**Hand-over after the customer visit: survey aircraft for a hire fleet**

The customer hires out mapping equipment by the week. He wants an electric, unmanned fixed-wing survey aircraft with a V tail. Hirers are surveyors, not pilots. They land on stubble and gravel, leave the aircraft in the sun and pack it in a hurry. We should plan for 200 aircraft a year.

What it has to do:
- Carry his 0.7 kg camera, looking straight down and shielded from stones. Body 76 x 82 x 60 mm, lens 52 mm across and 34 mm long, four M3 threads in the front face on a 60 mm square.
- Survey at about 20 m/s for at least an hour on one charge, after a vertical take-off.
- Weigh no more than 5.85 kg ready to fly, without the lift set.
- Take 3 g in a pull-up, and a 3 g touch-down that isn't always level.
- Keep everything 70 mm off the ground when it lands.

What it has to fit:
- His removable lift set, two rotor booms under the wing: 1.15 kg, 120 N full thrust, 22.2 V, 50 A in hover, at most 40 A a side. Each boom takes two M4 screws, 80 mm apart fore and aft, 252 mm from the centre line. A 7W2 D-sub socket sits midway between them, 10 mm further out.
- Clearings that allow a span of 2.6 m.
- Cases in which no piece may be longer than 1.2 m.

How it is handled:
- One person rigs it with one hand tool and plugs in no loose wing or tail leads.
- The battery is changed by hand.
- A switch on the outside makes all motors safe.
- The depot swaps broken wing or tail parts, landing gear or a servo without rebuilding the aircraft.
- It stands in full summer sun between flights.

---

**What the wing, feet and hard points must carry**

The lift set stays on in flight, so the target is 7.0 kg all up. My piece-by-piece estimate is heavier: 6.7 kg, or 7.85 kg with the set. I size with that, 77 N.
- Pull-up: 3 x 77 = 231 N on the wing.
- Touch-down out of level, on two of four feet: 231 / 2 = 116 N each.
- Lift booms: 120 / 2 = 60 N a side.

**Battery in the nose, propeller at the tail**

A deep pod holds battery and camera; a thin boom carries the tail. A nose propeller would balance better, but it would spin where the hirer changes the battery and stand ahead of the airspeed probe. I put the drive behind the tail and pay in balance. The 2.2 kg pack lies as far forward as the nose allows, and seven steel discs, about 0.28 kg, sit on two studs ahead of it. By estimate the balance is then at 32.8% of the mean chord, with the neutral point near 41%.

**How much wing, and where to cut it**

The chord is 240 mm over the centre and tapers to 120 mm; the span is 2.30 m. Area: 0.55 x 0.24 + 2 x 0.845 x 0.18 = 0.44 m². With a lift coefficient of 1.2, stall is √(2 x 77 / (1.225 x 0.44 x 1.2)) = 15.4 m/s, so 20 m/s leaves a factor of 1.3. With three quarters of that area, stall rises to 17.8 m/s, too close for a gusty day.

Cut in the middle, each half is 1.15 m long. With 0.15 m of spar standing out it no longer fits the case, and the joint would lie where the bending is greatest. I use a centre wing 0.55 m wide and two outer panels. A panel with its protruding spar is 1.03 m long.

**Tubes carry the bending**

Each panel slides on a 13.9 x 12 mm carbon spar and a 7.7 mm rear joiner, which hold it against bending and twist. A panel carries 231 x 0.152 / 0.44 = 80 N, centred 0.376 m out: 30 N m at the joint. The spar's section modulus is 117 mm³, so it sees 256 MPa. The worst place is the 16 x 14 mm sleeve at the pod: 52 N m / 166 mm³ = 313 MPa. I ask for a tube good for 600 MPa and will load a wing to prove it. Spar and sleeve have 0.1 to 0.2 mm of play, so their seats are reamed in one jig.

**Skins: light laminate or formed sheet**

Laminated skins would be lighter. But wing and tail panels alone need eight skins an aircraft, 1,600 a year, and each would hold a mould for a cure. I choose vacuum-formed ABS: 0.5 mm on the panels, 0.9 mm on the centre wing, 1.2 mm on the pod. It needs one-sided tools and shapes without undercuts, so pod and panels split along their middles. The price is weight.

Thin ABS wrinkles in the sun. In wing and tail, routed foam cores therefore support it on webs, with cells at most 40 skin thicknesses wide. Such a strip buckles near 0.36% strain; 35 K of sun gives 35 x 0.00008 = 0.28%.

Flat ribs and frames are laser-cut birch plywood. Blocks with seats and pockets are printed in ASA, which stands sunlight.

**Pod and wing joint**

Plywood frames, two keels and a deck carry the loads inside the pod. The centre wing tilts onto two front dowels, and one M4 thumb screw holds its rear. The pod hangs about 5.1 kg below the wing: at 3 g, 150 N, of which the screw takes some 110 N. A post fills the height between wing and spine, so tightening the screw doesn't bend the plywood.

**Control surfaces and tail**

Ailerons and ruddervators are cut from one extruded ABS profile, 30 mm from hinge to trailing edge, on 2 mm carbon rods. At 30 m/s an aileron needs about 551 Pa x 0.0144 m² x 0.03 m x 0.6 = 0.14 N m. The servo is rated at 0.3 N m, and arm and horn are both 15 mm long. The smaller ruddervators use the same servo and linkage.

The V panels plug into a printed hub on the 25 mm carbon boom. A fin stands under the hub on two pins, held by four screws: glued on, a broken fin would mean a new boom with its hub.

**Drive**

Drag at a glide ratio of 10 is 7.7 N, or 154 W at 20 m/s. The 500 rpm/V motor gives 0.4 N m at 8,300 rpm, 348 W; at 70% propeller efficiency, 244 W reaches the air. It is screwed to an aluminium mount and a ferrule in the boom, so the printed hub doesn't carry its thrust. Some heat still passes from the ferrule through the boom's wall; how warm the hub gets has to be measured.

Level flight draws about 154 / 0.55 + 10 = 290 W. The pack holds 22.2 x 22 = 488 Wh. With 80% of it used and two minutes of hover (59 A at 7.85 kg, 44 Wh), 347 / 290 = 1.2 h remain.

**Legs**

Each leg is a bent strip of 3 mm 7075-T6, 20 mm wide at the top. From the beam's end to the toe is 82 mm: 116 N x 82 mm / 30 mm³ = 317 MPa, against a yield near 500. A 2 mm strip would see 713 MPa. The 12 mm bend radius is tight for this temper and needs trial bends.

**Leads and air**

Hover and drive together take 50 + 34 = 84 A at 7.0 kg; the pack gives 110 A. At 7.85 kg hover needs about 50 x (7.85 / 7.0)^1.5 = 59 A; with 4 A for the electronics, the main plug's 90 A then leave the drive 27 A. Four stalled servos take 4.8 A of the 5 A servo rail. Connectors in the wing, panel and boom joints mate as the pieces go on. Servo leads run in the cores' channels. Silicone hoses join the nose probe and two flank ports to the airspeed sensor. A belly scoop feeds cooling air, which leaves by slots in the flanks. The camera stands on four rubber buffers, with its lens 3 mm over a glass window.

**Building and repairing it**

The skeleton is glued first, with beams, straps and spigot in place; the pod halves close over it. Board, camera and coupler go in through the wing opening. Wing and tail panels are built on their cores. In the field the boom slides on and takes four screws, and each of the four panels takes one; all fit a 2 mm key. The battery comes out through a latched hatch. A servo comes out with its cover once the pushrod and four screws are off, a leg by two screws, the fin by four.

**Check against the brief**

The taller legs, and the narrower cells or longer tip spars, called for below are not in the model yet. They, the open tests and the customer's answer on weight hold up its release.

- Camera: fits its four threads and is covered by glass; whether 1.1 mm of it withstands a thrown stone, and shading in the picture's corners, to be tested.
- 20 m/s and one hour: 1.3 times stall speed and 1.2 h by calculation; to be tested.
- 5.85 kg: missed, at about 6.7 kg. Full lift thrust is then 1.56 times the weight, not 1.75. Question to the customer: may it weigh 6.7 kg, or shall we work out whether laminated skins and a smaller pack save the 0.85 kg between the two? They cost moulds and flying time, of which an hour must remain, and a lighter pack in the nose calls for more trim discs.
- 3 g pull-up: to be tested on a loaded wing. Sun and pull-up together wrinkle the skins by calculation: 0.28% + 0.17% x 3 / 3.8 = 0.41%, against 0.36%. The tubes don't rely on them, but the last 185 mm of each panel has no tube and does: its cells must be narrower or the tip spar longer.
- 3 g touch-down: the present legs hold by calculation; the taller ones have still to be calculated, and tested after the trial bends.
- 70 mm clearance: missed, though it has 83 mm when it stands level with the blades parked level. Landing more than about 2° nose up misses it: the fin's tip comes lower. A 3 g touch-down on two feet bends the legs by some 11 mm, which leaves about 72 mm; to be tested. A blade that stops upright leaves 47 mm, so this rests on the controller's parking. The legs must be taller: by 23 mm for an upright blade (47 + 23 = 70 mm), and by more for nose-up landings and their own bending. How much more, and the stress it brings, has to be worked out.
- Lift set: screws (80 mm apart, 252 mm out), socket and current met; the inserts' hold in the printed ribs has still to be tested. 40 A on both sides at once is 80 A. With four blades each for plus and minus the wing coupler would carry only 60 A, so it has six (6 x 15 = 90 A); with ten poles for servos and signals that makes 22. The autopilot throttles the drive so that all loads together stay within the main plug's 90 A: beside 80 A for the lift set and up to 4 A for the electronics, 6 A are left. The balance lies about 45 mm ahead of the screws' middle, so the front rotors work harder.
- Span 2.30 m of 2.6 m: met.
- Longest packed piece 1.03 m of 1.2 m: met.
- One tool, no loose leads: met with a 2 mm key, as long as the propeller stays on the boom in its case; its nut takes a 10 mm spanner. The lift set's own M4 screws may need another size, so the key that goes with the aircraft is a folding one with 2, 2.5 and 3 mm.
- Battery by hand: met; latches, straps and plug need no tool.
- Motor switch: met; it cuts both drive and lift supply.
- Depot repairs: met for panels, fin, legs and servos. A worn hinge means a new panel.
- Standing in the sun: 0.28% against 0.36% leaves little margin, and the pod and the wing skin over it have no core and rely on their curve; to be tested.
- 200 a year: met with one-sided forming tools, laser cutting, routing and printing.

Three more weak spots remain. With battery and camera out, the aircraft sits back on its fin: the new rear legs must stand further aft, or a prop for the boom must go with it. Trim discs can only be changed with the pack out. The compass lies close over the motor leads, so its error is calibrated out against current before each aircraft is delivered.

design.py (build123d, millimetres) builds the pieces and their assembly, and ends with product, the parts list, where each made piece names the folder of its shop programs. Its other words: bodies: what moves as one, the first standing still; joins: how the copies of a body hold; joints: a tree, each at 0 in the pose drawn; after: joints that move first; holds_by: the pair that keeps a setting, or hand, or load; lifts_off: kept on by its weight, or free to be pulled out; loops: pins that close a linkage; cables: drawn only; order: each copy with the way it comes from, and how far; show: about six seconds of the product at work; bends: pressed aside as the other moves; yearly: how many are made in a year; spec: the ratings, loads, sizes and flows of such a product; turn: leaves its place by turning; drives: what moves each axis; tools: tool points with their payload; balances: it walks, flies, swims or balances. Part 1 of 4:

FILE: design.py
"""Electric fixed-wing survey aircraft: pod and boom, shoulder wing in three panels, V tail, pusher drive.

x runs along the left wing, y aft from the nose, z up from the floor."""

import functools
import math
from bisect import bisect
from typing import NamedTuple

from build123d import *


# ---------------------------------------------------------------- sizes: general
PLY = 3  # birch plywood of frames, decks and ribs
SLOT = 3.2  # slot that takes the plywood
BOND = 0.1  # epoxy line under a skin
PLAY = 0.2  # round a tab, tube or plug that is glued in
SEAM = 0.6  # gap round the hatch and between panels
BUTT = 0.2  # a panel's root rib stands so far out of its skins
SPLIT = 0.08  # half the glue line where two skins meet edge to edge
M3_CLEAR, M4_CLEAR = 3.4, 4.5
INSERT_D, INSERT_L = 4, 4  # heat-set insert M3x4
TEE_HOLE = 5.5  # tee nut M4
BIG_INSERT_D, BIG_INSERT_L = 5, 6  # heat-set insert M4x6
SKIN_HOLE, SKIN_SINK, SKIN_PILOT, SKIN_SCREW_L = 2.9, 4.05, 1.5, 6  # countersunk screw 2 x 6, which cuts its own thread
LEFT, RIGHT, AFT, FORE, UP, DOWN = (1, 0, 0), (-1, 0, 0), (0, 1, 0), (0, -1, 0), (0, 0, 1), (0, 0, -1)

# ---------------------------------------------------------------- sizes: pod
POD_WALL = 1.2
POD_ROWS = [  # y, half width, belly, back, fullness of the section
    (1, 6, 137, 149, 2), (10, 19, 127, 164, 2), (30, 32, 116, 186, 2.2), (65, 48, 105, 210, 2.4), (120, 62, 96, 229, 2.7),
    (180, 71, 91, 236, 2.9), (230, 74, 90, 236, 2.9), (340, 74, 90, 233, 2.9), (440, 74, 90, 232, 2.9), (490, 71, 90, 232, 2.9),
    (525, 65, 101, 231, 2.8), (560, 59, 120, 229, 2.7), (600, 46, 155, 226, 2.5), (640, 29, 180, 222, 2.3), (690, 15.5, 184.5, 215.5, 2)]
POD_FRONT, POD_END = POD_ROWS[0][0], POD_ROWS[-1][0]
BELLY_Z = 90
NOSE_Z, NOSE_HOLE, PROBE_D = 143, 7, 6
HATCH_Z, HATCH_END, HATCH_R = 181, 160, 25
VENT_Y, VENT_Z, VENT_W, VENT_H = 497, 139, 6, 24
SCOOP_Y, SCOOP, SCOOP_WALL, SCOOP_RIM, INLET = 181.6, (32, 28, 7.5), 0.9, 4, (37, 30)  # mouth; width, length, depth of the hood; INLET: its plate in the belly
STATIC_Y, STATIC_Z, STATIC_D = 190, 170, 5
NOSE_SCREW_Y, CROWN_SCREW_Y, SADDLE_SCREW_Y, BACK_SCREW_Y = 32, 217, 529, 581  # on the centre line
SEAM_STRAP_W, SEAM_STRAP_T, SEAM_STRAP_ENDS, SCREW_PAD = 16, 1, (20, 660), 8  # behind the seam of the halves; ENDS: along the belly
SWITCH_Y, SWITCH_Z, SWITCH_HOLE = 422, 167, 9
LATCH_X, LATCH_Y, LATCH_REACH, LATCH_T, LATCH_GAP = 27, 170, 15, 3.2, 0.8
PIVOT_D, PIVOT_L, PIVOT_THREAD = 4, 4, 4.5  # shoulder screw DIN 923 M3
RING_CORD, RING_GAP, RING_SEAT_D = 1.5, 1.15, 8  # its O-ring, and the room that it has under the head
BUMPER_D, BUMPER_H, DIMPLE, LATCH_TIP_R = 6, 2, 0.35, 4.5  # rubber stud on the hatch, and its seat in the latch
LATCH_BOSS, LATCH_HOLE, BRIDGE_W, BRIDGE_FRONT, BRIDGE_Z = 8, 10, 70, 154, 225
CAMERA_Y, CAMERA_WINDOW, WINDOW_D, WINDOW_TOP, GLASS_D, GLASS_T = 316, 52, 66, 95, 56, 1.1

# ---------------------------------------------------------------- sizes: skeleton of the pod
NOSE_FRAME_Y, NOSE_FRAME_T, NOSE_FRAME_LAND = 14.5, 4.8, 1.2  # y: where the sloping rim ends
WEIGHT_D, WEIGHT_T, WEIGHT_Z, WEIGHT_NOTCH = 40, 5, 147, 8  # each weight moves the balance by 1% of the mean chord; the studs take eight
WEIGHTS, WEIGHT_STUDS, WEIGHT_STUD_L = 7, (NOSE_Z - 9, NOSE_Z + 11), 55  # so many give 32.8%; the neutral point lies near 41%
WEIGHT_WAY = WEIGHT_D + 2  # scallop in the battery stop, through which the weights leave their studs
HATCH_FRAME_Y, WING_FRAME_Y, MID_FRAME_Y, LEG_FRAME_Y = 180, 253, 396, 478
REAR_FRAME_Y, BOOM_FRAME_Y, END_FRAME_Y = 546, 620, 674
KEEL_X, KEEL_FRONT, KEEL_END, LAP_Z = 35, 95, 505, 107
DECK_Z, DECK_FRONT, DECK_END, DECK_W = 117, 50, 524, 104  # z: underside
SHELF_Z, SHELF_W = 158, 116
SPINE_Z, SPINE_W, SPINE_TAB_X = 179, 40, 14
AERIAL_Z, AERIAL_Y, AERIAL_W = 205, 572, 44
OPENING_W = 108  # of the frames, over the deck
SILL_W, RIM_W, SILL_BRIDGE = 8, 6.5, 57
TONGUE_Y, TONGUE_W, TONGUE_T, TOE, TOE_GAP, HATCH_TILT = 39, 8, 5, 3.5, 0.6, 3.5  # y: where the sill's slot begins
BATTERY, BATTERY_Y, BATTERY_LEAD_X, STOP_W = (76, 184, 68), 162, -6, 60  # width, length, height; middle
BATTERY_PAD, BATTERY_PAD_Y = (60, 24, 1), (86, 232)  # the rear one covers the heads of the beam screws
STRAP_Y, STRAP_W, STRAP_T, STRAP_WAY = (112, BATTERY_Y), 20, 2, 4
MAIN_PLUG, MAIN_PLUG_AT, POLES = (10, 21), (47.5, 137, 188), (5.5, -5.5)  # XT90; where its halves meet
SOCKET_L, PLUG_L, HOLDER_W, HOLDER_H, HOLDER_WALL = 20, 12, 20, 18, 2
SIDE_WAY = (53, 143)  # leads and hoses pass the hatch frame here
LINK_X, LINK_Z, LINK_D, LINK_L = 63, 160, 8, 24  # bullet connectors in the wing frame
BUFFER_X, BUFFER_PITCH, BUFFER_H = 46, 52, 10
CAMERA, CAMERA_SCREWS, CAMERA_PLATE, LENS_D, LENS_L = (76, 82, 60), (60, 60), (104, 76, 2), 52, 34
BOARD, BOARD_Y, BOARD_HOLES, BOARD_T, BOARD_R, STANDOFF_L = (96, 66), 436, (50, 58), 1.6, 3, 8
AUTOPILOT, RADIO, RECEIVER, GNSS, AIRSPEED, ESC = (44, 44, 14), (24, 50, 10), (16, 34, 8), (32, 32, 10), (24, 16, 10), (67, 31, 12)
AIRSPEED_Y, RADIO_AT, RECEIVER_AT, PAD_T = 266, (42, 436), (-36, 447), 2
ESC_Y, ESC_SCREW_PITCH, ESC_STANDOFF_L, ESC_FIN = 432.5, 59, 20, 4  # it hangs under the deck, with its fins through the belly
LIFT_SWITCH, LIFT_SWITCH_AT = (70, 20, 10), (9, 369.5)
COUPLER, COUPLER_Y, COUPLER_EARS, COUPLER_STANDOFF_L, BLADES = (44, 10), 384, 54, 60, (39.6, 6, 6)  # blade connector between pod and wing
AUTOPILOT_PORTS = {"airspeed": (-16, -22), "camera": (-8, -22), "signals": (0, -22), "lift switch": (8, -22), "lift": (16, -22),
                   "avionics": (-14, 22), "satellite": (0, 22), "radio": (14, 22), "receiver": (-22, -15)}
CAMERA_PORT_X = -19
HEADERS = {"left wing": (13, -28), "right wing": (0, -28), "signals": (-13, -28), "switch": (-40, -28),  # on the power board
           "left tail": (13, 28), "right tail": (0, 28), "avionics": (-13, 28), "throttle": (-40, 28)}
POWER_PADS, POWER_PAD_Y = (39, 25), 18  # plus and minus; from the battery in front, to the speed controller behind
BATTERY_TILT = 18  # to come out through the hatch
MAIN_LEAD, POWER_LEAD, PHASE_LEAD, HARNESS, SERVO_LEAD, SIGNAL_LEAD, HOSE = 5.5, 4.5, 3.4, 7, 2.4, 2, 4
DOWEL_X, DOWEL_Z, DOWEL_D, DOWEL_PLAY, DOWEL_NOSE, WING_TILT = 30, 213, 6, 0.1, 6.5, 8  # the wing tilts so far to go on its dowels
KNOB_Y, KNOB_L, POST_D, POST_HOLE, POST_TOP = 410, 55, 12, 13, 233.5
SEAT_Z = 195  # top of the two frames that the wing stands on
FORMER_Y, FORMER_Z, FORMER_TAB = WING_FRAME_Y + PLY, 202, (206, 214)
SILL_TAB_X, SILL_TAB_W, AERIAL_TAB_X, TAB_W = 55, 6, 18, 8

# ---------------------------------------------------------------- sizes: legs
LEG_Y = (232, LEG_FRAME_Y)
LEG_T, LEG_R, LEG_SPLAY, LEG_TOP_W, LEG_FOOT_W, LEG_TOE_R = 3, 12, 35, 20, 16, 5
LEG_ROOT_X, LEG_KNEE_X, LEG_TOE_X = 3, 44, 120
LEG_SCREW_X = (11, 25)
BEAM, BEAM_Z = (76, 20, 8), 89.5
BEARER_REACH, BEAM_SCREW_L = 22, 30  # how far a bearer runs on under the deck
BEAM_SCREWS = [(x, y) for x in (18, -18) for y in (5.5, -5.5)]

# ---------------------------------------------------------------- sizes: wing and tail
WING_Y, WING_Z, INCIDENCE = 302, 207, 2  # leading edge
CHORD, THICK, LIFT = 240, 28, 3  # LIFT: height of the camber line at the hinge
JOINT_X = 275  # end of the centre wing
FAIRING_X, FAIRING_TIP_X, FAIRING_REACH, FAIRING_DEPTH = 118, 67, 47, 70
CENTRE_WALL, LOWER_SKIN_X, ROOT_RIB_X, END_RIB_W = 0.9, 50, 48, 30
HARD_X, HARD_Y, HARD_D, HARD_HOLE = 252, (72, 152), 11, 4.5  # two M4 hard points a side take a lift boom, beside the sleeves
LIFT_SOCKET, LIFT_SOCKET_AT = (12.5, 39, 14), (262, 112)  # D-sub 7W2 in the wing's underside
CORE_NOSE, CORE_TAIL, LEAD_WAY, HARNESS_WAY, GALLERY = 2, 14, 8.2, 12.2, (24, 76, 112)  # foam cores; GALLERY: depth and sides of the notch at each end of the centre core
CORE_WEB, CORE_RIM, CELL_R, CORE_BAY = 3, 5, 7, 120  # between and round the cores' cells; their corners; their usual length
WING_CELLS = ((9, 27), (30, 48), (51, 66), (70, 90), (93, 112), (115, 133), (136, 156), (159, 179), (182, 202))  # y of each row; at most 40 skins wide
CENTRE_CELLS, TAIL_CELLS = ((9, 45), (70, 100), (103, 132), (148, 183), (186, 220)), ((21, 41), (44, 64), (78, 98), (101, 121), (124, 144))
REAR_TUBE_Y, REAR_TUBE_D, JOINER_L, JOINER_END = 140, 7.7, 150, 125
SLEEVES, SLEEVE_WALL, SEAT_PLAY = (16, 10), 1, 0.1  # spar and joiner are ground to slide in them; all four lie in seats reamed in one jig
TIP_SPAR_D, TIP_SPAR_ENDS = 11.9, (424, 660)  # glued into the main spar's end
LEAD_Y, WING_PLATE_Z, WING_PLATE_W = 84, 206.5, 30  # z: between the two plates
FLAP, HINGE_H, EDGE_H = 30, 4.5, 0.7  # hinge to trailing edge; half thickness at the hinge and at the edge
FLAP_R, FLAP_WALL, FLAP_GAP, COVE, HINGE_D, HINGE_BORE = 4.3, 0.7, 0.8, 2.8, 2, 2.2
SHROUD_Y, LUG_R, LUG_SLOT, HINGE_SEAT, HINGE_RIB_L = 5.2, 3.6, 5.4, 7.5, 40
ROOT_W, TONGUE, LOCK_X, LOCK_HOLE = 12, (14, 12, 6), 7.5, 7  # root rib; its tongue (length, width, height) and the lock screw
PLUG, PLUG_PLAY = (8, 10, 4.5), 0.3  # wing plug
CAP_WALL, BLOCK_WALL, BLOCK_END = 1, 1.6, 208  # walls of the tips and of the printed ribs; where those ribs end
ARM, ROD_L, ROD_D, ROD_R, ROD_HOLE, HORN_T, HORN_SLOT = 15, 50, 2, 3, 2.05, 2.5, 2.6
SERVO_L, SERVO_W, SERVO_AXIS, SERVO_BACK, SERVO_FACE = 23, 12, 6, 27, 5  # BACK, FACE: from the arm
EAR_L, EAR_W, EAR_T, EAR_AT = 32, 8, 2, 10
WELL_X, WELL_Y, COVER_T = (-29, 6), (-23.5, 13.5), 0.8  # servo frame about the servo's axis
COVER_SCREWS = [(x, y) for x in (-25, -4) for y in (-20.3, 10.6)]


class Panel(NamedTuple):
    """A tapered flying surface: x from its root, y aft, z up. Pairs are (root, end)."""
    length: float
    nose: tuple
    tail: tuple
    thick: tuple
    lift: float
    wall: float
    cap: tuple  # length of the tip, and how far its leading edge sweeps back
    spar: tuple  # y, diameter, inner end, outer end
    ribs: tuple  # x; all but the last only carry the hinge
    stations: tuple  # the ribs' numbers
    flap_x: float  # inner end of the control surface
    horn_x: float
    plug_y: float
    tongue_y: float


WING = Panel(845, (0, 0), (CHORD, 120), (THICK, 15), LIFT, 0.5, (30, 45), (58, 13.9, -JOINER_L, 484), (362.5, 603, 843.5), (3, 5, 7), 364, 430, LEAD_Y, 165)
TAIL = Panel(236, (3, 70), (176, 197), (19, 14), 0, 0.5, (33, 36), (71, 8, -19, 163), (234.5,), (4,), ROOT_W, 72, 90, 112)
TAIL_Y, TAIL_RISE, STUB = 1000, 39, 34

# ---------------------------------------------------------------- sizes: boom, hub, fin and drive
BOOM_Z, BOOM_D, BOOM_BORE, BOOM_FRONT, BOOM_END = 200, 25, 23, 737, 1134
SPIGOT_D, SPIGOT_FRONT, SPIGOT_END, SPIGOT_BORES, FLANGE_D, FLANGE_Y = 22, 617, 736, (19, 14), 30, (690.5, 693)
KEY_W, KEY_PLAY = 4, 0.1  # two slots in the spigot's end, for the tabs of the boom frame
COLLAR_D, COLLAR_END, COLLAR_PIN_Y, COLLAR_PIN_L = 28, 766, 753, 6  # the pin lies underneath
BOOM_SOCKET_D, BOOM_SOCKET_L, BOOM_STEM_L, BOOM_NOSE, LEAD_HOLE = 20, 12, 6, (16, 8), 5  # connector at the boom's joint
COLLAR_SCREWS = [(702, 50), (702, -50), (728, 90), (728, -90)]  # y, angle from the top
HUB_D, HUB_NOSE_D, HUB_FRONT, HUB_END = 32, 29, 968, 1133
MOTOR_D, MOTOR_FRONT, MOTOR_END, MOTOR_ROOM, MOTOR_PCD, SHAFT_D, SHAFT_L = 35, 1150, 1198, 19.5, 19, 5, 15  # ROOM: radius that the hub keeps free
MOUNT_T, MOUNT_D, MOUNT_HOLE, MOUNT_SCREW_Y, MOUNT_SCREWS = 3, 26, 12.5, 1139, (0, 120, 240)
FERRULE_FRONT, FERRULE_END = 1104, 1144  # in the boom's end
DRIVER_Y, DRIVER_D, DRIVER_L, STUD_L = 1203, 16, 14, 20
PROP_D, PROP_PITCH, PROP_HUB, PROP_POSE = 305, 254, 9, 54
PROP_CHORDS = (0.03, 0.12, 0.25, 0.45, 0.7, 0.9, 1), (10, 13, 19, 23, 20, 13, 5)  # share of the radius, chord
FIN_Z, FIN_PINS, FIN_PIN_D, FIN_PIN_L, FIN_SEAT = 181, (1050, 1110), 3, 14, 5.5
PIN_HOLE = 3.1  # the pins of fin and collar stand in one row of holes in the boom, which sets the tail upright
FIN_WALL, FIN_FLOOR = 0.9, 8
FIN_FEET, FIN_SCREW_X = (26, 10, 2.5), 9  # width, length and thickness of the fin's two feet, which lie at its pins
FIN_SCREWS = [(way * FIN_SCREW_X, y) for way in (1, -1) for y in FIN_PINS]
FIN_ROWS = [  # depth, leading edge, trailing edge, thickness
    (0, 1021, 1181, 10), (60, 1075, 1172, 8), (72, 1086, 1170, 7.6), (80, 1094, 1168, 7), (85, 1102, 1166, 5.6), (88, 1114, 1161, 3)]


# ================================================================ surfaces
def smooth(xs, ys):
    """A curve through the points that never overshoots them."""
    rates = [(b - a) / (q - p) for p, q, a, b in zip(xs, xs[1:], ys, ys[1:])]
    slopes = [rates[0], *(2 * a * b / (a + b) if a * b > 0 else 0 for a, b in zip(rates, rates[1:])), rates[-1]]

    def curve(x):
        k = min(max(bisect(xs, x) - 1, 0), len(rates) - 1)
        h = xs[k + 1] - xs[k]
        t = (x - xs[k]) / h
        return (1 + 2 * t) * (1 - t) ** 2 * ys[k] + t * (1 - t) ** 2 * h * slopes[k] + t * t * (3 - 2 * t) * ys[k + 1] + t * t * (t - 1) * h * slopes[k + 1]
    return curve


def steps(a, b, count):
    return [a + (b - a) * k / count for k in range(count + 1)]


def tangents(big, small, reach):
    """The corners of the web between a circle at the origin and a smaller one at y = -reach."""
    s = (big - small) / reach
    c = math.sqrt(1 - s * s)
    return [(big * c, -big * s), (-big * c, -big * s), (-small * c, -reach - small * s), (small * c, -reach - small * s)]


def spline(points):
    return Edge.make_spline([Vector(p) for p in points], parameters=list(range(len(points))))


def band(first, second):
    """The closed outline between two curves that run the same way."""
    a, b = spline(first), spline(second[::-1])
    return Wire([a, Edge.make_line(a @ 1, b @ 0), b, Edge.make_line(b @ 1, a @ 0)])


POD_CURVES = [smooth([math.sqrt(r[0]) for r in POD_ROWS], [r[i] for r in POD_ROWS]) for i in range(1, 5)]
POD_STATIONS = [t * t for t in steps(math.sqrt(POD_FRONT), 10, 18)] + steps(100, POD_END, 45)[1:]


@functools.cache
def pod_at(y, inset=0.0):
    """Half width, middle height, half height and fullness of the pod's section, so far inside the skin."""
    here, fore, aft = ([curve(math.sqrt(v)) for curve in POD_CURVES] for v in (y, y - 0.2, y + 0.2))
    w, low, high = (here[i] + way * inset * math.hypot(1, (aft[i] - fore[i]) / 0.4) for i, way in enumerate((-1, 1, -1)))
    return w, (low + high) / 2, (high - low) / 2, here[3]


def pod_arc(y, inset, start, end, count):
    """Points of the section, from one angle over the horizontal to the other."""
    w, mid, h, n = pod_at(y, inset)
    ways = [(math.cos(math.radians(a)), math.sin(math.radians(a))) for a in steps(start, end, count)]
    return [(w * c * (r := (abs(c) ** n + abs(s) ** n) ** (-1 / n)), y, mid + h * s * r) for c, s in ways]


def pod_x(y, z, inset=0.0):
    w, mid, h, n = pod_at(y, inset)
    return w * max(1 - abs((z - mid) / h) ** n, 0) ** (1 / n)


def pod_z(x, y, side=1, inset=0.0):
    """Height of the back (side 1) or the belly (-1). Beyond the flank it runs on along its tangent."""
    w, mid, h, n = pod_at(y, inset)
    u = min(abs(x) / w, 0.96)
    rise = (1 - u ** n) ** (1 / n)
    return mid + side * h * (rise - (abs(x) / w - u) * (u / rise) ** (n - 1))


def foil(chord, thick, lift, side, inset=0.0):
    """Upper (side 1) or lower (-1) curve of a four-digit aerofoil that ends in the wedge which all control surfaces share."""
    fore = chord - FLAP

    def naca(u):
        return 5 * thick * (0.2969 * math.sqrt(u) - 0.126 * u - 0.3516 * u ** 2 + 0.2843 * u ** 3 - 0.1015 * u ** 4)

    def height(s):
        if s >= fore:
            return (lift + side * (HINGE_H - EDGE_H)) * (chord - s) / FLAP + side * EDGE_H
        return lift * s * (chord - s) / (fore * FLAP) + side * (naca(s / chord) + (HINGE_H - naca(fore / chord)) * (s / fore) ** 3)

    points = [(inset, 0)]
    for s in [fore * u * u for u in steps(0, 1, 16)[1:]] + [chord - FLAP / 2, chord]:
        slope = (height(s + 0.01) - height(s - 0.01)) / 0.02
        shift = side * inset / math.hypot(1, slope)
        points.append((s + shift * slope * (s < fore), height(s) - shift))
    return points


def height_on(points, y):
    return smooth([p[0] for p in points], [p[1] for p in points])(y)


def taper(panel, pair, x):
    return pair[0] + (pair[1] - pair[0]) * x / panel.length


def section(panel, x, side, inset=0.0):
    """One curve (y, z) of a panel at x."""
    ends = [[(nose + s, z) for s, z in foil(tail - nose, thick, panel.lift, side, inset)] for nose, tail, thick in zip(panel.nose, panel.tail, panel.thick)]
    return [(taper(panel, (a[0], b[0]), x), taper(panel, (a[1], b[1]), x)) for a, b in zip(*ends)]


def at_x(x, points):
    return [(x, y, z) for y, z in points]


def camber(panel, x, y):
    return sum(height_on(section(panel, x, side), y) for side in (1, -1)) / 2


def hinge_y(panel, x):
    return taper(panel, panel.tail, x) - FLAP


def sweep_angle(panel):
    return math.degrees(math.atan2(panel.tail[1] - panel.tail[0], panel.length))


def spar_at(panel):
    return panel.spar[0], camber(panel, panel.spar[3] / 2, panel.spar[0])


def closed(upper, lower):
    """An aerofoil's outline from its two curves, which share their first point."""
    a, b = spline(upper), spline(lower[::-1])
    return Wire([a, Edge.make_line(a @ 1, b @ 0), b])


WING_PLACE = Pos(0, WING_Y, WING_Z) * Rot(-INCIDENCE, 0, 0)
CENTRE_STATIONS = [0, 9, 18, 26, 33, 39, 44, *range(48, 96, 3), 97, 102, 108, 115, 124, 136, 152, 172, 196, 222, 249, JOINT_X]


def in_wing(y, z):
    """A point of the aircraft's side view in the wing's own frame."""
    p = (WING_PLACE.inverse() * Pos(0, y, z)).position
    return p.Y, p.Z


def fairing_y(x):
    """The leading edge, which sweeps forward into the pod."""
    u = max(FAIRING_X - abs(x), 0) / (FAIRING_X - FAIRING_TIP_X)
    return -FAIRING_REACH * (u * u if u < 1 else 1 + 0.3 * math.tanh((u - 1) / 0.15))


def centre_section(x, side, inset=0.0):
    """One curve (y, z) of the centre wing. Its upper skin rises over the pod's back and blends into it."""
    nose = fairing_y(x) + inset * math.hypot(1, fairing_y(x + 0.5) - fairing_y(x - 0.5))
    coarse = foil(CHORD, THICK, LIFT, side, inset)
    points = []
    for s, z in coarse:
        y = s if s > FAIRING_DEPTH else nose + (s - inset) * (FAIRING_DEPTH - nose) / (FAIRING_DEPTH - inset)
        if side > 0:
            back = in_wing(WING_Y + y, pod_z(x, WING_Y + y, 1, inset))[1]
            blend = 0.01 + 14 * min(max((y - max(nose, -FAIRING_REACH)) / 30, 0), 1) * min(max((200 - y) / 130, 0.25), 1)
            z = max(z, back) + max(blend - abs(z - back), 0) ** 2 / (4 * blend)
        points.append((y, z))
    return points


# ================================================================ skins
SADDLE_FRONT, SADDLE_END = WING_FRAME_Y + PLY / 2, REAR_FRAME_Y - PLY / 2 - 1


def hatch_outline(grow):
    """The hatch as seen from the side."""
    with BuildSketch() as outline:
        with Locations((HATCH_END + grow, HATCH_Z - grow)):
            RectangleRounded(200, 120, HATCH_R + grow, align=(Align.MAX, Align.MIN))
    return outline.sketch


def wing_seat():
    """The pod's edge under the wing, as points (y, z)."""
    points = []
    for y in [SADDLE_FRONT + (SADDLE_END - SADDLE_FRONT) * u * u for u in steps(0, 1, 16)]:
        z = WING_Z - 4
        for _ in range(4):
            s = max(y - WING_Y + 1.5, -FAIRING_REACH + 2)
            under = centre_section(pod_x(y, z, POD_WALL + 1), -1)
            z = WING_Z - s * math.tan(math.radians(INCIDENCE)) + height_on(under, min(max(s, under[1][0]), CHORD)) - 0.9
        points.append((y, z))
    return points


def saddle_outline():
    """The cut in the pod's back that the centre wing fills."""
    seat = wing_seat()
    with BuildSketch() as outline:
        with BuildLine():
            Spline(seat)
            Polyline(seat[-1], (SADDLE_END, 260), (SADDLE_FRONT, 260), seat[0])
        make_face()
        fillet(outline.vertices().sort_by(Axis.Y)[:2], 2)
    return outline.sketch


def vent_outline():
    with BuildSketch() as outline:
        with Locations((VENT_Y, VENT_Z)):
            SlotOverall(VENT_H, VENT_W, rotation=90)
    return outline.sketch


def belly_outlines():
    """Air inlet and windows for the front beam, the camera, and the speed controller with the rear beam, as seen from above."""
    with BuildSketch() as outline:
        with Locations((0, SCOOP_Y + INLET[1] / 2)):
            RectangleRounded(INLET[0] + SEAM, INLET[1] + SEAM, 2.3)
        with Locations(*[(0, y) for y in LEG_Y]):
            RectangleRounded(BEAM[0] + 3, BEAM[1] + 2, 2)
        with Locations((0, CAMERA_Y)):
            Circle(CAMERA_WINDOW / 2)
        with Locations((0, ESC_Y - ESC[0] / 2 - 0.5)):
            RectangleRounded(ESC[1] + 1, ESC[0] + 8, 3, align=(Align.CENTER, Align.MIN))
    return outline.sketch


def on_back(x, y, over=0.0):
    """On the pod's back and square to it."""
    normal = Vector(pod_z(x - 0.5, y) - pod_z(x + 0.5, y), pod_z(x, y - 0.5) - pod_z(x, y + 0.5), 1).normalized()
    return Location(Plane(Vector(x, y, pod_z(x, y)) + normal * over, x_dir=Vector(0, 1, 0).cross(normal), z_dir=normal))


def latch_place(side):
    """Just over the pod's back, on the left (1) or the right (-1)."""
    return on_back(side * LATCH_X, LATCH_Y, LATCH_GAP)


def static_place(side):
    """On the pod's flank and square to it."""
    y, z = STATIC_Y, STATIC_Z
    normal = Vector(side, pod_x(y - 0.5, z) - pod_x(y + 0.5, z), pod_x(y, z - 0.5) - pod_x(y, z + 0.5))
    return Location(Plane((side * pod_x(y, z), y, z), z_dir=normal))


def saddle_screw_place():
    """In the wing's frame."""
    y = in_wing(SADDLE_SCREW_Y, pod_z(0, SADDLE_SCREW_Y))[0]
    fore, here, aft = (height_on(centre_section(0, 1), y + v) for v in (-0.5, 0, 0.5))
    return Pos(0, y, here) * Rot(math.degrees(math.atan(aft - fore)), 0, 0)


def skin_sink():
    """Hole and countersink of a skin screw. The cone runs out over the curved skin."""
    with BuildPart() as cutter:
        with BuildSketch(Plane.YZ):
            Polygon((0, -5), (SKIN_HOLE / 2, -5), (SKIN_HOLE / 2, (SKIN_HOLE - SKIN_SINK) / 2), (SKIN_SINK / 2 + 1, 1), (0, 1), align=None)
        revolve(axis=Axis.Z)
    return cutter.part


@functools.cache
def make_pod_left():
    with BuildPart() as half:
        add(Solid.make_loft([band(pod_arc(y, 0, -90, 90, 18), pod_arc(y, POD_WALL, -90, 90, 18)) for y in POD_STATIONS]))
        split(bisect_by=Plane.YZ.offset(SPLIT))
        with BuildSketch(Plane.YZ):
            add([hatch_outline(SEAM / 2), saddle_outline(), vent_outline()])
        extrude(amount=100, both=True, mode=Mode.SUBTRACT)
        with BuildSketch(Plane.XY.offset(BELLY_Z - 5)):
            add(belly_outlines())
        extrude(amount=20, mode=Mode.SUBTRACT)
        with Locations(latch_place(1)):
            Hole(LATCH_HOLE / 2, 5)
        with Locations(static_place(1)):
            Hole((STATIC_D + PLAY) / 2, 5)
        with Locations(on_back(0, CROWN_SCREW_Y), on_back(0, BACK_SCREW_Y)):
            add(skin_sink(), mode=Mode.SUBTRACT)
        with Locations((0, POD_FRONT, NOSE_Z)):
            Cylinder(NOSE_HOLE / 2, 10, rotation=(90, 0, 0), mode=Mode.SUBTRACT)
    return half.part


def make_pod_right():
    with BuildPart() as half:
        add(make_pod_left().mirror(Plane.YZ))
        with Locations((-pod_x(SWITCH_Y, SWITCH_Z), SWITCH_Y, SWITCH_Z)):
            Cylinder(SWITCH_HOLE / 2, 10, rotation=(0, 90, 0), mode=Mode.SUBTRACT)
    return half.part


HATCH_STATIONS = steps(15, HATCH_END + 10, 22)


def make_hatch():
    with BuildPart() as hatch:
        add(Solid.make_loft([band(pod_arc(y, 0, 0, 180, 18), pod_arc(y, POD_WALL, 0, 180, 18)) for y in HATCH_STATIONS]))
        with BuildSketch(Plane.YZ):
            add(hatch_outline(-SEAM / 2 - 0.1))
        extrude(amount=100, both=True, mode=Mode.INTERSECT)
        with Locations(on_back(0, NOSE_SCREW_Y)):
            add(skin_sink(), mode=Mode.SUBTRACT)
    return hatch.part


def centre_skin(side, stations):
    with BuildPart() as skin:
        add(Solid.make_loft([band(at_x(x, centre_section(x, side)), at_x(x, centre_section(x, side, CENTRE_WALL))) for x in stations]))
        split(bisect_by=Plane((0, -FAIRING_REACH + SEAM, 0), z_dir=(0, 1, 0)))
        split(bisect_by=Plane((0, 0, side * SPLIT), z_dir=(0, 0, side)))
    return skin.part


SADDLE_STATIONS = [-x for x in CENTRE_STATIONS[:0:-1]] + CENTRE_STATIONS
LOWER_STATIONS = [LOWER_SKIN_X] + [x for x in CENTRE_STATIONS if x > LOWER_SKIN_X + 2]


def make_saddle():
    with BuildPart() as skin:
        add(centre_skin(1, SADDLE_STATIONS))
        with Locations((0, in_wing(KNOB_Y, POST_TOP)[0])):
            Hole(POST_HOLE / 2)
        with Locations(*[(way * (JOINT_X + SEAM - LOCK_X), WING.tongue_y) for way in (1, -1)]):
            Hole(LOCK_HOLE / 2)
        with Locations(*[(way * HARD_X, y) for way in (1, -1) for y in HARD_Y]):
            Hole(HARD_HOLE / 2)
        with Locations(saddle_screw_place()):
            add(skin_sink(), mode=Mode.SUBTRACT)
    return skin.part


def lift_window(grow):
    """The lift socket as seen from above, in the wing's frame."""
    with BuildSketch() as outline:
        with Locations(LIFT_SOCKET_AT):
            RectangleRounded(LIFT_SOCKET[0] + 2 * grow, LIFT_SOCKET[1] + 2 * grow, 2 + grow)
    return outline.sketch


@functools.cache
def make_centre_lower_left():
    with BuildPart() as skin:
        add(centre_skin(-1, LOWER_STATIONS))
        with BuildSketch():
            add(lift_window(0.5))
            with Locations(*[(HARD_X, y) for y in HARD_Y]):
                Circle(HARD_D / 2 + 0.5)
        extrude(amount=30, both=True, mode=Mode.SUBTRACT)
    return skin.part


def mirrored(part):
    with BuildPart() as twin:
        add(part)
        mirror(about=Plane.YZ, mode=Mode.REPLACE)
    return twin.part


def make_centre_lower_right():
    return mirrored(make_centre_lower_left())


def hinge_place(panel, x):
    """On the hinge line at x, with its own x along the hinge."""
    return Pos(x, hinge_y(panel, x), panel.lift) * Rot(0, 0, sweep_angle(panel))


@functools.cache
def servo_place(panel):
    """On the servo's axis, in the plane of its arm, tilted so that its cover lies flush with the lower skin."""
    under, y = section(panel, panel.horn_x + sum(WELL_X) / 2, -1), hinge_y(panel, panel.horn_x) - ROD_L
    fore, aft = (height_on(under, y + v) for v in WELL_Y)
    tilt = math.atan2(aft - fore, WELL_Y[1] - WELL_Y[0])
    rise = fore - WELL_Y[0] * math.tan(tilt) + COVER_T + SERVO_W / 2 - panel.lift
    return hinge_place(panel, panel.horn_x) * Pos(0, -math.sqrt(ROD_L ** 2 - rise ** 2), rise) * Rot(math.degrees(tilt), 0, 0)


def well_outline(grow=0.0):
    with BuildSketch() as outline:
        with Locations((sum(WELL_X) / 2, sum(WELL_Y) / 2)):
            RectangleRounded(WELL_X[1] - WELL_X[0] + 2 * grow, WELL_Y[1] - WELL_Y[0] + 2 * grow, 2.5 + grow)
    return outline.sketch


def servo_window(panel):
    p = servo_place(panel).position
    return well_outline(1).moved(Pos(p.X, p.Y) * Rot(0, 0, sweep_angle(panel)))


def flap_cutout(panel):
    """What the skins leave open for the control surface."""
    with BuildSketch() as outline:
        xs = (panel.flap_x, panel.length + 10)
        Polygon(*[(x, hinge_y(panel, x) - COVE) for x in xs], *[(x, hinge_y(panel, x) + FLAP + 10) for x in xs[::-1]], align=None)
        fillet(outline.vertices().sort_by(Axis.X)[:2].sort_by(Axis.Y)[0], 2)
    return outline.sketch


@functools.cache
def panel_skin(panel, side):
    with BuildPart() as skin:
        add(Solid.make_loft([band(at_x(x, section(panel, x, side)), at_x(x, section(panel, x, side, panel.wall))) for x in (0, panel.length)], ruled=True))
        split(bisect_by=Plane((0, 0, side * SPLIT), z_dir=(0, 0, side)))
        with BuildSketch():
            add(flap_cutout(panel))
            if side < 0:
                add(servo_window(panel))
        extrude(amount=30, both=True, mode=Mode.SUBTRACT)
    return skin.part


def make_wing_upper_left():
    return panel_skin(WING, 1)


def make_wing_lower_left():
    return panel_skin(WING, -1)


def make_wing_upper_right():
    return mirrored(panel_skin(WING, 1))


def make_wing_lower_right():
    return mirrored(panel_skin(WING, -1))


def make_tail_upper_left():
    return panel_skin(TAIL, 1)


def make_tail_lower_left():
    return panel_skin(TAIL, -1)


def make_tail_upper_right():
    return mirrored(panel_skin(TAIL, 1))


def make_tail_lower_right():
    return mirrored(panel_skin(TAIL, -1))


def blade(rows, curves, wall=0.0, solid=3):
    """A smooth body through aerofoils (x, leading edge, trailing edge, share of the thickness); with wall, the room inside it, short of the last points."""
    (y0, _), (y1, _) = curves[0][0], curves[0][-1]
    outlines = []
    for x, nose, tail, share in rows:
        upper, lower = ([(nose + (y - y0) * (tail - nose) / (y1 - y0), z * share) for y, z in curve] for curve in curves)
        if wall:
            pairs = [(a[0], (a[1] + b[1]) / 2, max((a[1] - b[1]) / 2 - wall * 1.1, 0.3)) for a, b in zip(upper[4:-solid], lower[4:-solid])]
            upper, lower = ([(nose + 2 * wall, 0)] + [(y, mid + side * half) for y, mid, half in pairs] for side in (1, -1))
        outlines.append(closed(at_x(x, upper), at_x(x, lower)))
    return Solid.make_loft(outlines)


def hinge_seat(panel, hand):
    """Where the hinge rod enters the tip; z points out of the hole."""
    return Pos(hand * panel.length, hinge_y(panel, panel.length), panel.lift) * Rot(0, 0, hand * sweep_angle(panel)) * Rot(0, -90 * hand, 0)


@functools.cache
def tip_cap(panel, hand=1):
    length, sweep = panel.cap
    rows = []
    for angle in steps(0, 84, 7):
        x, turn = panel.length + 0.1 + length * math.sin(math.radians(angle)), 1 - math.cos(math.radians(angle))
        rows.append((x, taper(panel, panel.nose, x) + sweep * turn, taper(panel, panel.tail, x) - 4 * turn, 1 - 0.8 * turn))
    curves = [section(panel, panel.length, side) for side in (1, -1)]
    with BuildPart() as cap:
        add(blade(rows, curves))
        add(blade([(rows[0][0] + CAP_WALL, *rows[0][1:]), *rows[1:6]], curves, CAP_WALL), mode=Mode.SUBTRACT)
        if hand < 0:
            mirror(about=Plane.YZ, mode=Mode.REPLACE)
        with Locations(hinge_seat(panel, hand)):
            Hole((HINGE_D + PLAY) / 2, HINGE_SEAT)
    return cap.part


def make_wing_tip_left():
    return tip_cap(WING)


def make_wing_tip_right():
    return tip_cap(WING, -1)


def make_tail_tip():
    return tip_cap(TAIL)


def fin_seats():
    """Where the pins enter the fin; z points out of the holes."""
    return [Pos(0, y, 0) * Rot(0, -90, 0) for y in FIN_PINS]


def make_fin():
    """x runs down from its root."""
    curves = [section(TAIL, TAIL.length, side) for side in (1, -1)]
    nose, tail, thick = (smooth([r[0] for r in FIN_ROWS], [r[i] for r in FIN_ROWS]) for i in (1, 2, 3))
    depths = [0, FIN_FLOOR, *[FIN_ROWS[-1][0] * math.sin(math.radians(a)) for a in steps(0, 78, 16)[2:]]]
    rows = [(x, nose(x), tail(x), thick(x) / TAIL.thick[1]) for x in depths]
    with BuildPart() as fin:
        add(blade(rows, curves))
        add(blade(rows[1:-3], curves, FIN_WALL, solid=1), mode=Mode.SUBTRACT)
        with Locations(*[(0, y, 0) for y in FIN_PINS]):
            Box(*FIN_FEET[::-1], align=(Align.MIN, Align.CENTER, Align.CENTER))
        with Locations(*[Pos(0, y, x) * Rot(0, -90, 0) for x, y in FIN_SCREWS]):
            Hole(M3_CLEAR / 2, FIN_FEET[2] + 1)
        with Locations(*fin_seats()):
            Hole((FIN_PIN_D + PLAY) / 2, FIN_SEAT)
    return fin.part


# ================================================================ control surfaces and their linkage
def flap_profile():
    """Outline and hollows (y, z) of the extruded strip, about its hinge."""
    outline = [(FLAP_R * math.cos(math.radians(a)), FLAP_R * math.sin(math.radians(a))) for a in steps(84, 276, 12)]
    outline += [(FLAP - 0.3, -EDGE_H), (FLAP - 0.3, EDGE_H)]
    inside = lambda y: outline[0][1] + (EDGE_H - outline[0][1]) * (y - outline[0][0]) / (FLAP - 0.3 - outline[0][0]) - FLAP_WALL
    bore = [(HINGE_BORE / 2 * math.cos(math.radians(a)), HINGE_BORE / 2 * math.sin(math.radians(a))) for a in steps(0, 360, 20)[:-1]]
    cells = [[(a, -inside(a)), (b, -inside(b)), (b, inside(b)), (a, inside(a))] for a, b in ((2.2, 13), (13 + FLAP_WALL, 26))]
    return outline, [bore, *cells]


def flap_slots(panel):
    """Place along the hinge from the horn, width and depth of each slot in the nose."""
    lugs = [(x - panel.horn_x) / math.cos(math.radians(sweep_angle(panel))) for x in hinge_ribs(panel)]
    return [(0, HORN_SLOT, 11)] + [(x, LUG_SLOT, 6) for x in lugs]


def hinge_ribs(panel):
    """Long surfaces have a bearing in the middle."""
    return [x for x in panel.ribs if abs(x - (panel.flap_x + panel.length) / 2) < 5 and panel is WING]


def flap_ends(panel):
    return [(x - panel.horn_x) / math.cos(math.radians(sweep_angle(panel))) for x in (panel.flap_x + FLAP_GAP, panel.length - FLAP_GAP)]


def control_surface(panel):
    """Its origin lies on the hinge at the horn; the ends are mitred to the line of flight."""
    outline, hollows = flap_profile()
    inner, outer = flap_ends(panel)
    with BuildPart() as flap:
        with BuildSketch(Plane.YZ.offset(inner - 10)):
            Polygon(*outline, align=None)
            for hollow in hollows:
                Polygon(*hollow, align=None, mode=Mode.SUBTRACT)
        extrude(amount=outer - inner + 20)
        for x, keep in ((inner, Keep.TOP), (outer, Keep.BOTTOM)):
            split(bisect_by=Plane(Pos(x, 0, 0) * Rot(0, 0, -sweep_angle(panel)) * Location(Plane.YZ)), keep=keep)
        with BuildSketch():
            for x, width, depth in flap_slots(panel):
                with Locations((x, depth)):
                    RectangleRounded(width, 30, 1.25, align=(Align.CENTER, Align.MAX))
        extrude(amount=FLAP_R + 1, both=True, mode=Mode.SUBTRACT)
    return flap.part


def make_aileron():
    return control_surface(WING)


def make_ruddervator():
    return control_surface(TAIL)


def make_horn():
    """x aft and y up from the hinge. It runs close on the hinge rod, so that the pushrod's force meets no play."""
    with BuildPart() as horn:
        with BuildSketch():
            Circle(FLAP_R)
            with Locations((0, -ARM)):
                Circle(3.5)
            Polygon((0.5, FLAP_R - 0.1), (0.5, -7), (-2.9, -ARM + 1.8), (2.6, -ARM - 2.3), (15, -3.4), (9.6, -3.8), (9.6, 3.2), align=None)
            with Locations((0, 0), (0, -ARM)):
                Circle(ROD_HOLE / 2, mode=Mode.SUBTRACT)
        extrude(amount=HORN_T / 2, both=True)
    return horn.part


ROD_OFFSET, ROD_TIP = HORN_T / 2 + ROD_R, HORN_T / 2 + 2.5


def make_pushrod():
    """A wire with both ends bent the same way: one through the servo's arm at y = 0, one through the horn."""
    with BuildPart() as rod:
        with BuildLine():
            FilletPolyline((-ROD_TIP, 0), (ROD_OFFSET, 0), (ROD_OFFSET, ROD_L), (-ROD_TIP, ROD_L), radius=ROD_R)
        with BuildSketch(Plane.YZ.offset(-ROD_TIP)):
            Circle(ROD_D / 2)
        sweep()
    return rod.part


@functools.cache
def servo_frame(panel):
    """Holds the servo by its ears, and is glued to the upper skin. Built about the servo's axis."""
    xs = (panel.horn_x - 45, panel.horn_x + 25)
    room = Solid.make_loft([band(at_x(x, section(panel, x, 1, panel.wall + BOND)), [(x, y, -40) for y, _ in section(panel, x, 1)]) for x in xs], ruled=True)
    middle, floor = SERVO_AXIS - SERVO_L / 2, Plane.XY.offset(-SERVO_W / 2)
    with BuildPart() as frame:
        with BuildSketch(floor):
            add(well_outline())
            with Locations((-SERVO_BACK - PLAY, SERVO_AXIS - SERVO_L - PLAY)):
                Rectangle(SERVO_BACK + 4, SERVO_L + 2, align=Align.MIN, mode=Mode.SUBTRACT)
        extrude(amount=30)
        add(room.moved(servo_place(panel).inverse()), mode=Mode.INTERSECT)
        with BuildSketch(floor):
            with Locations((-EAR_AT, middle)):
                Rectangle(EAR_T + PLAY, EAR_L + PLAY)
            with Locations((WELL_X[0], middle)):
                Rectangle(6, 5)  # way for the lead
        extrude(amount=(SERVO_W + EAR_W) / 2 + 0.05, mode=Mode.SUBTRACT)
        with BuildSketch(floor):
            with Locations(*COVER_SCREWS):
                Circle(0.85)
        extrude(amount=8, mode=Mode.SUBTRACT)
    return frame.part


def make_wing_servo_frame_left():
    return servo_frame(WING)


def make_wing_servo_frame_right():
    return mirrored(servo_frame(WING))


def make_tail_servo_frame_left():
    return servo_frame(TAIL)


def make_tail_servo_frame_right():
    return mirrored(servo_frame(TAIL))


def make_servo_cover():
    with BuildPart() as cover:
        with BuildSketch():
            add(well_outline())
            RectangleRounded(4, 18, 1, mode=Mode.SUBTRACT)
            with Locations(*COVER_SCREWS):
                Circle(1.2, mode=Mode.SUBTRACT)
        extrude(amount=COVER_T / 2, both=True)
    return cover.part


# ================================================================ foam cores
# Each is a grid of webs, bonded to both skins. A strip of skin between two webs buckles at 0.36% strain; 35 K of sun gives it 0.28%, a pull of 3.8 g 0.17%.
# At each leading edge both skins lap on a glass tape 20 wide, laid round the core's nose in thickened epoxy; it isn't drawn
REAR_TUBE = (REAR_TUBE_Y, camber(WING, 0, REAR_TUBE_Y))


class Core(NamedTuple):
    """What a core is routed from."""
    ends: tuple  # x
    curves: list  # upper and lower curve (y, z) at each end
    outline: Sketch  # as seen from above
    channels: list  # from (x, y), to (x, y), height of the middle, width; open below
    slots: list  # x, from y, to y
    cells: Sketch  # a cutter's radius short of their walls
    well: Sketch = None


def lead_way(panel):
    """Where the servo's lead leaves the root, leaves its row of cells, and turns into the servo's frame."""
    (y, z), end = plug_at(panel), (servo_place(panel) * Pos(WELL_X[0] - 10, SERVO_AXIS - SERVO_L / 2)).position
    return [(ROOT_W + 6, y, z), *[(end.X - 40, y, end.Z)] * (panel is WING), tuple(end)]


def core_cells(outline, rows, solid):
    """Rows of cells from end to end, that keep clear of the outline and of what must stay solid."""
    box, rim = outline.bounding_box(), CORE_RIM + CELL_R
    webs = steps(box.min.X, box.max.X, round(box.size.X / CORE_BAY))
    inner, spared = offset(outline, -rim), [offset(area, CORE_WEB + CELL_R) for area in solid]
    with BuildSketch() as cells:
        for front, rear in rows:
            with Locations(*[((a + b) / 2, (front + rear) / 2) for a, b in zip(webs, webs[1:])]):
                Rectangle(webs[1] - webs[0] - CORE_WEB - 2 * CELL_R, rear - front - 2 * CELL_R)
        add(inner, mode=Mode.INTERSECT)
        for area in spared:
            add(area, mode=Mode.SUBTRACT)
    return Sketch([cell for cell in cells.faces() if cell.area > CELL_R])


def slot_outline(start, end, width):
    with BuildSketch() as outline:
        SlotCenterPoint(((start[0] + end[0]) / 2, (start[1] + end[1]) / 2), end, width)
    return outline.sketch


@functools.cache
def panel_core(panel):
    x0, x1 = ROOT_W + BOND, panel.length - PLY - BOND
    ahead = (SHROUD_Y + PLY) / math.cos(math.radians(sweep_angle(panel))) + BOND
    rear = [(x, hinge_y(panel, x) - ahead) for x in (max(x0, panel.flap_x - PLY - BOND), x1)]
    if panel.flap_x > x0:
        rear = [(x, hinge_y(panel, x) + CORE_TAIL) for x in (x0, rear[0][0])] + rear
    with BuildSketch() as outline:
        Polygon(*[(x, taper(panel, panel.nose, x) + CORE_NOSE) for x in (x0, x1)], *rear[::-1], align=None)
    (y, z), lead = spar_at(panel), lead_way(panel)
    tubes = [((0, y), (panel.spar[3], y), z, panel.spar[1] + PLAY)]
    if panel is WING:
        tubes += [((panel.spar[3] - 10, y), (TIP_SPAR_ENDS[1], y), z, TIP_SPAR_D + PLAY),
                  ((0, REAR_TUBE_Y), (JOINER_END, REAR_TUBE_Y), REAR_TUBE[1] - (LEAD_WAY - REAR_TUBE_D - PLAY) / 2, LEAD_WAY)]
    turns = [(0, lead[0][1]), *[point[:2] for point in lead[1:-1]], (lead[-1][0] + 12, lead[-1][1])]
    ways = [(a, b, (lead[0][2] + lead[-1][2]) / 2, LEAD_WAY) for a, b in zip(turns, turns[1:])]
    slots = [(x, hinge_y(panel, x) - HINGE_RIB_L, hinge_y(panel, x) + (CORE_TAIL if x < panel.flap_x else -SHROUD_Y)) for x in panel.ribs[:-1]]
    solid = [servo_window(panel), *[slot_outline(a, b, width - PLAY) for a, b, _, width in tubes], *[slot_outline((x, front), (x, rear), SLOT) for x, front, rear in slots]]
    cells = core_cells(outline.sketch, WING_CELLS if panel is WING else TAIL_CELLS, solid)
    return Core((x0, x1), [[section(panel, x, side, panel.wall + BOND) for side in (1, -1)] for x in (x0, x1)], outline.sketch, tubes + ways, slots, cells, servo_window(panel))


@functools.cache
def centre_core():
    """About its middle, so that it fits either side. Its underside also clears the fairing's skin."""
    half, (depth, front, rear) = (JOINT_X + SEAM - BUTT - END_RIB_W - ROOT_RIB_X - PLY / 2) / 2 - BOND, GALLERY
    upper, lower = (foil(CHORD, THICK, LIFT, side, CENTRE_WALL + BOND) for side in (1, -1))
    faired = centre_section(LOWER_SKIN_X, -1, CENTRE_WALL + BOND)
    lower = [(y, max(z, height_on(faired, y))) for y, z in lower]
    with BuildSketch() as outline:
        with Locations((0, CORE_NOSE)):
            Rectangle(2 * half, CHORD - FLAP + CORE_TAIL - CORE_NOSE, align=(Align.CENTER, Align.MIN))
        with Locations((half, (front + rear) / 2), (-half, (front + rear) / 2)):
            RectangleRounded(2 * depth, rear - front, 3.5, mode=Mode.SUBTRACT)
    ways = [(spar_at(WING), SLEEVES[0] + PLAY), (REAR_TUBE, SLEEVES[1] + PLAY), (plug_at(WING), HARNESS_WAY)]
    return Core((-half, half), [[upper, lower]] * 2, outline.sketch, [((-half - 2, y), (half + 2, y), z, d) for (y, z), d in ways], [], core_cells(outline.sketch, CENTRE_CELLS, []))


def foam_core(core):
    with BuildPart() as foam:
        add(Solid.make_loft([closed(*(at_x(x, curve) for curve in curves)) for x, curves in zip(core.ends, core.curves)], ruled=True))
        extrude(core.outline, amount=30, both=True, mode=Mode.INTERSECT)
        with BuildSketch():
            add(core.cells)
            offset(amount=CELL_R)
        extrude(amount=30, both=True, mode=Mode.SUBTRACT)
        for start, end, z, width in core.channels:
            with BuildPart(mode=Mode.SUBTRACT) as channel:
                with BuildSketch(Plane.XY.offset(z + width / 2)):
                    add(slot_outline(start, end, width))
                extrude(amount=-30)
                fillet(channel.faces().sort_by(Axis.Z)[-1].edges(), width / 2 - 0.05)
        if core.well:
            with BuildSketch():
                add(core.well)
                for x, front, rear in core.slots:
                    add(slot_outline((x, front), (x, rear), SLOT + 0.02))
            extrude(amount=30, both=True, mode=Mode.SUBTRACT)
    return foam.part


@functools.cache
def make_wing_core_left():
    return foam_core(panel_core(WING))

def make_wing_core_right():
    return mirrored(make_wing_core_left())


def make_tail_core():
    return foam_core(panel_core(TAIL))


def make_centre_core():
    return foam_core(centre_core())


# ================================================================ ribs: sketched with x aft and y up
def rib_outline(upper, lower, end):
    """The face between two curves, cut off square at end."""
    with BuildSketch() as outline:
        add(Face(closed(upper[:-1], lower[:-1])))
        with Locations((end, 0)):
            Rectangle(100, 100, align=(Align.MIN, Align.CENTER), mode=Mode.SUBTRACT)
    return outline.sketch


def plate(sketch, thickness=PLY):
    with BuildPart() as flat:
        add(sketch)
        extrude(amount=thickness / 2, both=True)
    return flat.part


def panel_rib(panel, x):
    """The last rib closes the panel. The others stand in slots of the core, well behind the spar; the hinge rod is glued into them."""
    curves = [section(panel, x + PLY / 2, side, panel.wall + BOND) for side in (1, -1)]
    hinge = hinge_y(panel, x)
    with BuildPart() as rib:
        with BuildSketch():
            add(rib_outline(*curves, hinge + CORE_TAIL if x < panel.flap_x else hinge - SHROUD_Y))
            with Locations((hinge, panel.lift)):
                if x in hinge_ribs(panel):
                    Circle(LUG_R)
                    Rectangle(SHROUD_Y + 1, 2 * LUG_R - 1.2, align=(Align.MAX, Align.CENTER))
                if x != panel.ribs[-1]:
                    SlotOverall(HINGE_D + 0.5, HINGE_D + 0.1, mode=Mode.SUBTRACT)  # the rod passes aslant
                    with Locations((-HINGE_RIB_L, 0)):
                        Rectangle(CHORD, 2 * THICK, align=(Align.MAX, Align.CENTER), mode=Mode.SUBTRACT)
        extrude(amount=PLY / 2, both=True)
    return rib.part


def make_wing_rib_3():
    return panel_rib(WING, WING.ribs[0])


def make_wing_rib_5():
    return panel_rib(WING, WING.ribs[1])


def make_wing_rib_7():
    return panel_rib(WING, WING.ribs[2])


def make_tail_rib_4():
    return panel_rib(TAIL, TAIL.ribs[0])


def shroud_bays(panel):
    """From and to, in x, of each strip that closes the skins ahead of the control surface."""
    ribs = [*hinge_ribs(panel), panel.ribs[-1]]
    return list(zip([panel.flap_x] + [x + PLY / 2 for x in ribs], [x - PLY / 2 for x in ribs]))


def shroud_room(panel):
    """Heights of the skins' inner faces at the rear of the shroud."""
    heights = [[height_on(section(panel, x, side, panel.wall), hinge_y(panel, x) - SHROUD_Y) for x in (panel.flap_x, panel.length)] for side in (-1, 1)]
    return max(heights[0]), min(heights[1])


def shroud_size(panel):
    """Length along the hinge, and height."""
    length = min(b - a for a, b in shroud_bays(panel)) / math.cos(math.radians(sweep_angle(panel)))
    floor, roof = shroud_room(panel)
    return round(length - 0.3, 1), round(roof - floor - BOND, 1)


def shroud(panel):
    length, height = shroud_size(panel)
    lean = PLY / 2 * math.tan(math.radians(sweep_angle(panel)))
    with BuildPart() as strip:
        with BuildSketch():
            Polygon((-length / 2 - lean, -PLY / 2), (length / 2 - lean, -PLY / 2), (length / 2 + lean, PLY / 2), (-length / 2 + lean, PLY / 2), align=None)
        extrude(amount=height / 2, both=True)
    return strip.part


def make_wing_shroud():
    return shroud(WING)


def make_tail_shroud():
    return shroud(TAIL)


def tongue_z(panel):
    return camber(panel, 0, panel.tongue_y) - (1.5 if panel is WING else 0)


def plug_at(panel):
    return panel.plug_y, camber(panel, 0, panel.plug_y)


def root_pockets(panel, curves):
    """What is left hollow in the blocks at a panel's root."""
    spans = [(curves[0][0][0] + 5, panel.spar[0] - panel.spar[1] / 2 - 3), (panel.tongue_y + 8, min(hinge_y(panel, 0) - 4, BLOCK_END - 4))]
    spans += [(panel.plug_y + 7, REAR_TUBE_Y - 7)] * (panel is WING)
    with BuildSketch() as pockets:
        for a, b in spans:
            upper, lower = ([(y, height_on(curve, y) - side * BLOCK_WALL) for y in steps(a, b, 8)] for curve, side in zip(curves, (1, -1)))
            add(Face(band(lower, upper)))
    return pockets.sketch


def tube_seats(panel, sleeved=False):
    """Place and diameter of each tube's seat in a block at a panel's root."""
    if panel is TAIL:
        return [(spar_at(panel), panel.spar[1] + PLAY)]
    return [(place, round(d + SEAT_PLAY, 1)) for place, d in zip((spar_at(panel), REAR_TUBE), SLEEVES if sleeved else (panel.spar[1], REAR_TUBE_D))]


def root_holes(panel, sleeved=False):
    """Seats of the tubes and the plug."""
    with BuildSketch() as holes:
        for place, d in tube_seats(panel, sleeved):
            with Locations(place):
                Circle(d / 2)
        with Locations(plug_at(panel)):
            Rectangle(PLUG[1] + PLUG_PLAY, PLUG[2] + PLUG_PLAY)
    return holes.sketch


@functools.cache
def panel_root(panel):
    """Closes a panel's root, and carries the tongue that its lock screw goes into."""
    curves = [section(panel, ROOT_W, side, panel.wall + BOND) for side in (1, -1)]
    with BuildPart() as rib:
        with BuildSketch(Plane.YZ.offset(-BUTT)):
            add(rib_outline(*curves, min(hinge_y(panel, ROOT_W) + CORE_TAIL, BLOCK_END)))
            add([root_holes(panel), root_pockets(panel, curves)], mode=Mode.SUBTRACT)
        extrude(amount=ROOT_W + BUTT)
        with BuildSketch(Plane.YZ):
            with Locations((panel.tongue_y, tongue_z(panel))):
                Rectangle(*TONGUE[1:])
        extrude(amount=-TONGUE[0])
        chamfer(rib.faces().sort_by(Axis.X)[0].edges(), 0.8)
        with Locations((-LOCK_X, panel.tongue_y, tongue_z(panel))):
            Hole(INSERT_D / 2)
        if panel.flap_x == ROOT_W:
            with Locations(hinge_place(panel, ROOT_W)):
                Cylinder(HINGE_D / 2 + PLAY / 2, 16, rotation=(0, 90, 0), mode=Mode.SUBTRACT)
    return rib.part


def make_wing_root_left():
    return panel_root(WING)


def make_wing_root_right():
    return mirrored(panel_root(WING))


def make_tail_root():
    return panel_root(TAIL)


def lock_z(panel):
    """The face that the lock screw's head bears on."""
    return tongue_z(panel) + TONGUE[2] / 2 + 3.5


def root_socket(panel, depth):
    """What the part that a panel plugs into leaves free: the tongue's pocket and the lock screw's hole."""
    with BuildPart() as room:
        with Locations((0, panel.tongue_y, tongue_z(panel))):
            Box(depth, TONGUE[1] + 2 * PLAY, TONGUE[2] + PLAY, align=(Align.MAX, Align.CENTER, Align.CENTER))
        with Locations((-LOCK_X, panel.tongue_y, tongue_z(panel))):
            Cylinder(M3_CLEAR / 2, 20, align=(Align.CENTER, Align.CENTER, Align.MIN))
        with Locations((-LOCK_X, panel.tongue_y, lock_z(panel))):
            Cylinder(3.3, 10, align=(Align.CENTER, Align.CENTER, Align.MIN))
    return room.part


def under_wing(y):
    return height_on(foil(CHORD, THICK, LIFT, -1), y)


def hard_points():
    """The faces that a lift boom is screwed against, in the outer panel's frame; z points out of the holes."""
    return [Pos(HARD_X - JOINT_X - SEAM, y, round(under_wing(y) - 0.8, 1)) * Rot(180, 0, 0) for y in HARD_Y]


@functools.cache
def make_end_rib_left():
    """Closes the centre wing, and leads a lift boom's load into both sleeves. Built in the outer panel's frame."""
    curves = [foil(CHORD, THICK, LIFT, side, CENTRE_WALL + BOND) for side in (1, -1)]
    with BuildPart() as rib:
        with BuildSketch(Plane.YZ.offset(-BUTT)):
            add(rib_outline(*curves, BLOCK_END))
            add([root_holes(WING, sleeved=True), root_pockets(WING, curves)], mode=Mode.SUBTRACT)
        extrude(amount=-END_RIB_W)
        add(root_socket(WING, END_RIB_W + 1), mode=Mode.SUBTRACT)
        with Locations(*hard_points()):
            Cylinder(HARD_D / 2, 3, align=(Align.CENTER, Align.CENTER, Align.MAX))
            CounterBoreHole(HARD_HOLE / 2, BIG_INSERT_D / 2, BIG_INSERT_L + 1)
        extrude(lift_window(PLAY / 2).moved(Pos(-JOINT_X - SEAM, 0, 2)), amount=-THICK, mode=Mode.SUBTRACT)
    return rib.part


def make_end_rib_right():
    return mirrored(make_end_rib_left())


def sleeve_holes():
    with BuildSketch() as holes:
        for place, d in zip((spar_at(WING), REAR_TUBE), SLEEVES):
            with Locations(place):
                Circle((d + PLAY) / 2)
    return holes.sketch


REAR_FORMER_Y, COUPLER_PLATE_W = CHORD - 4, COUPLER[1] + 10
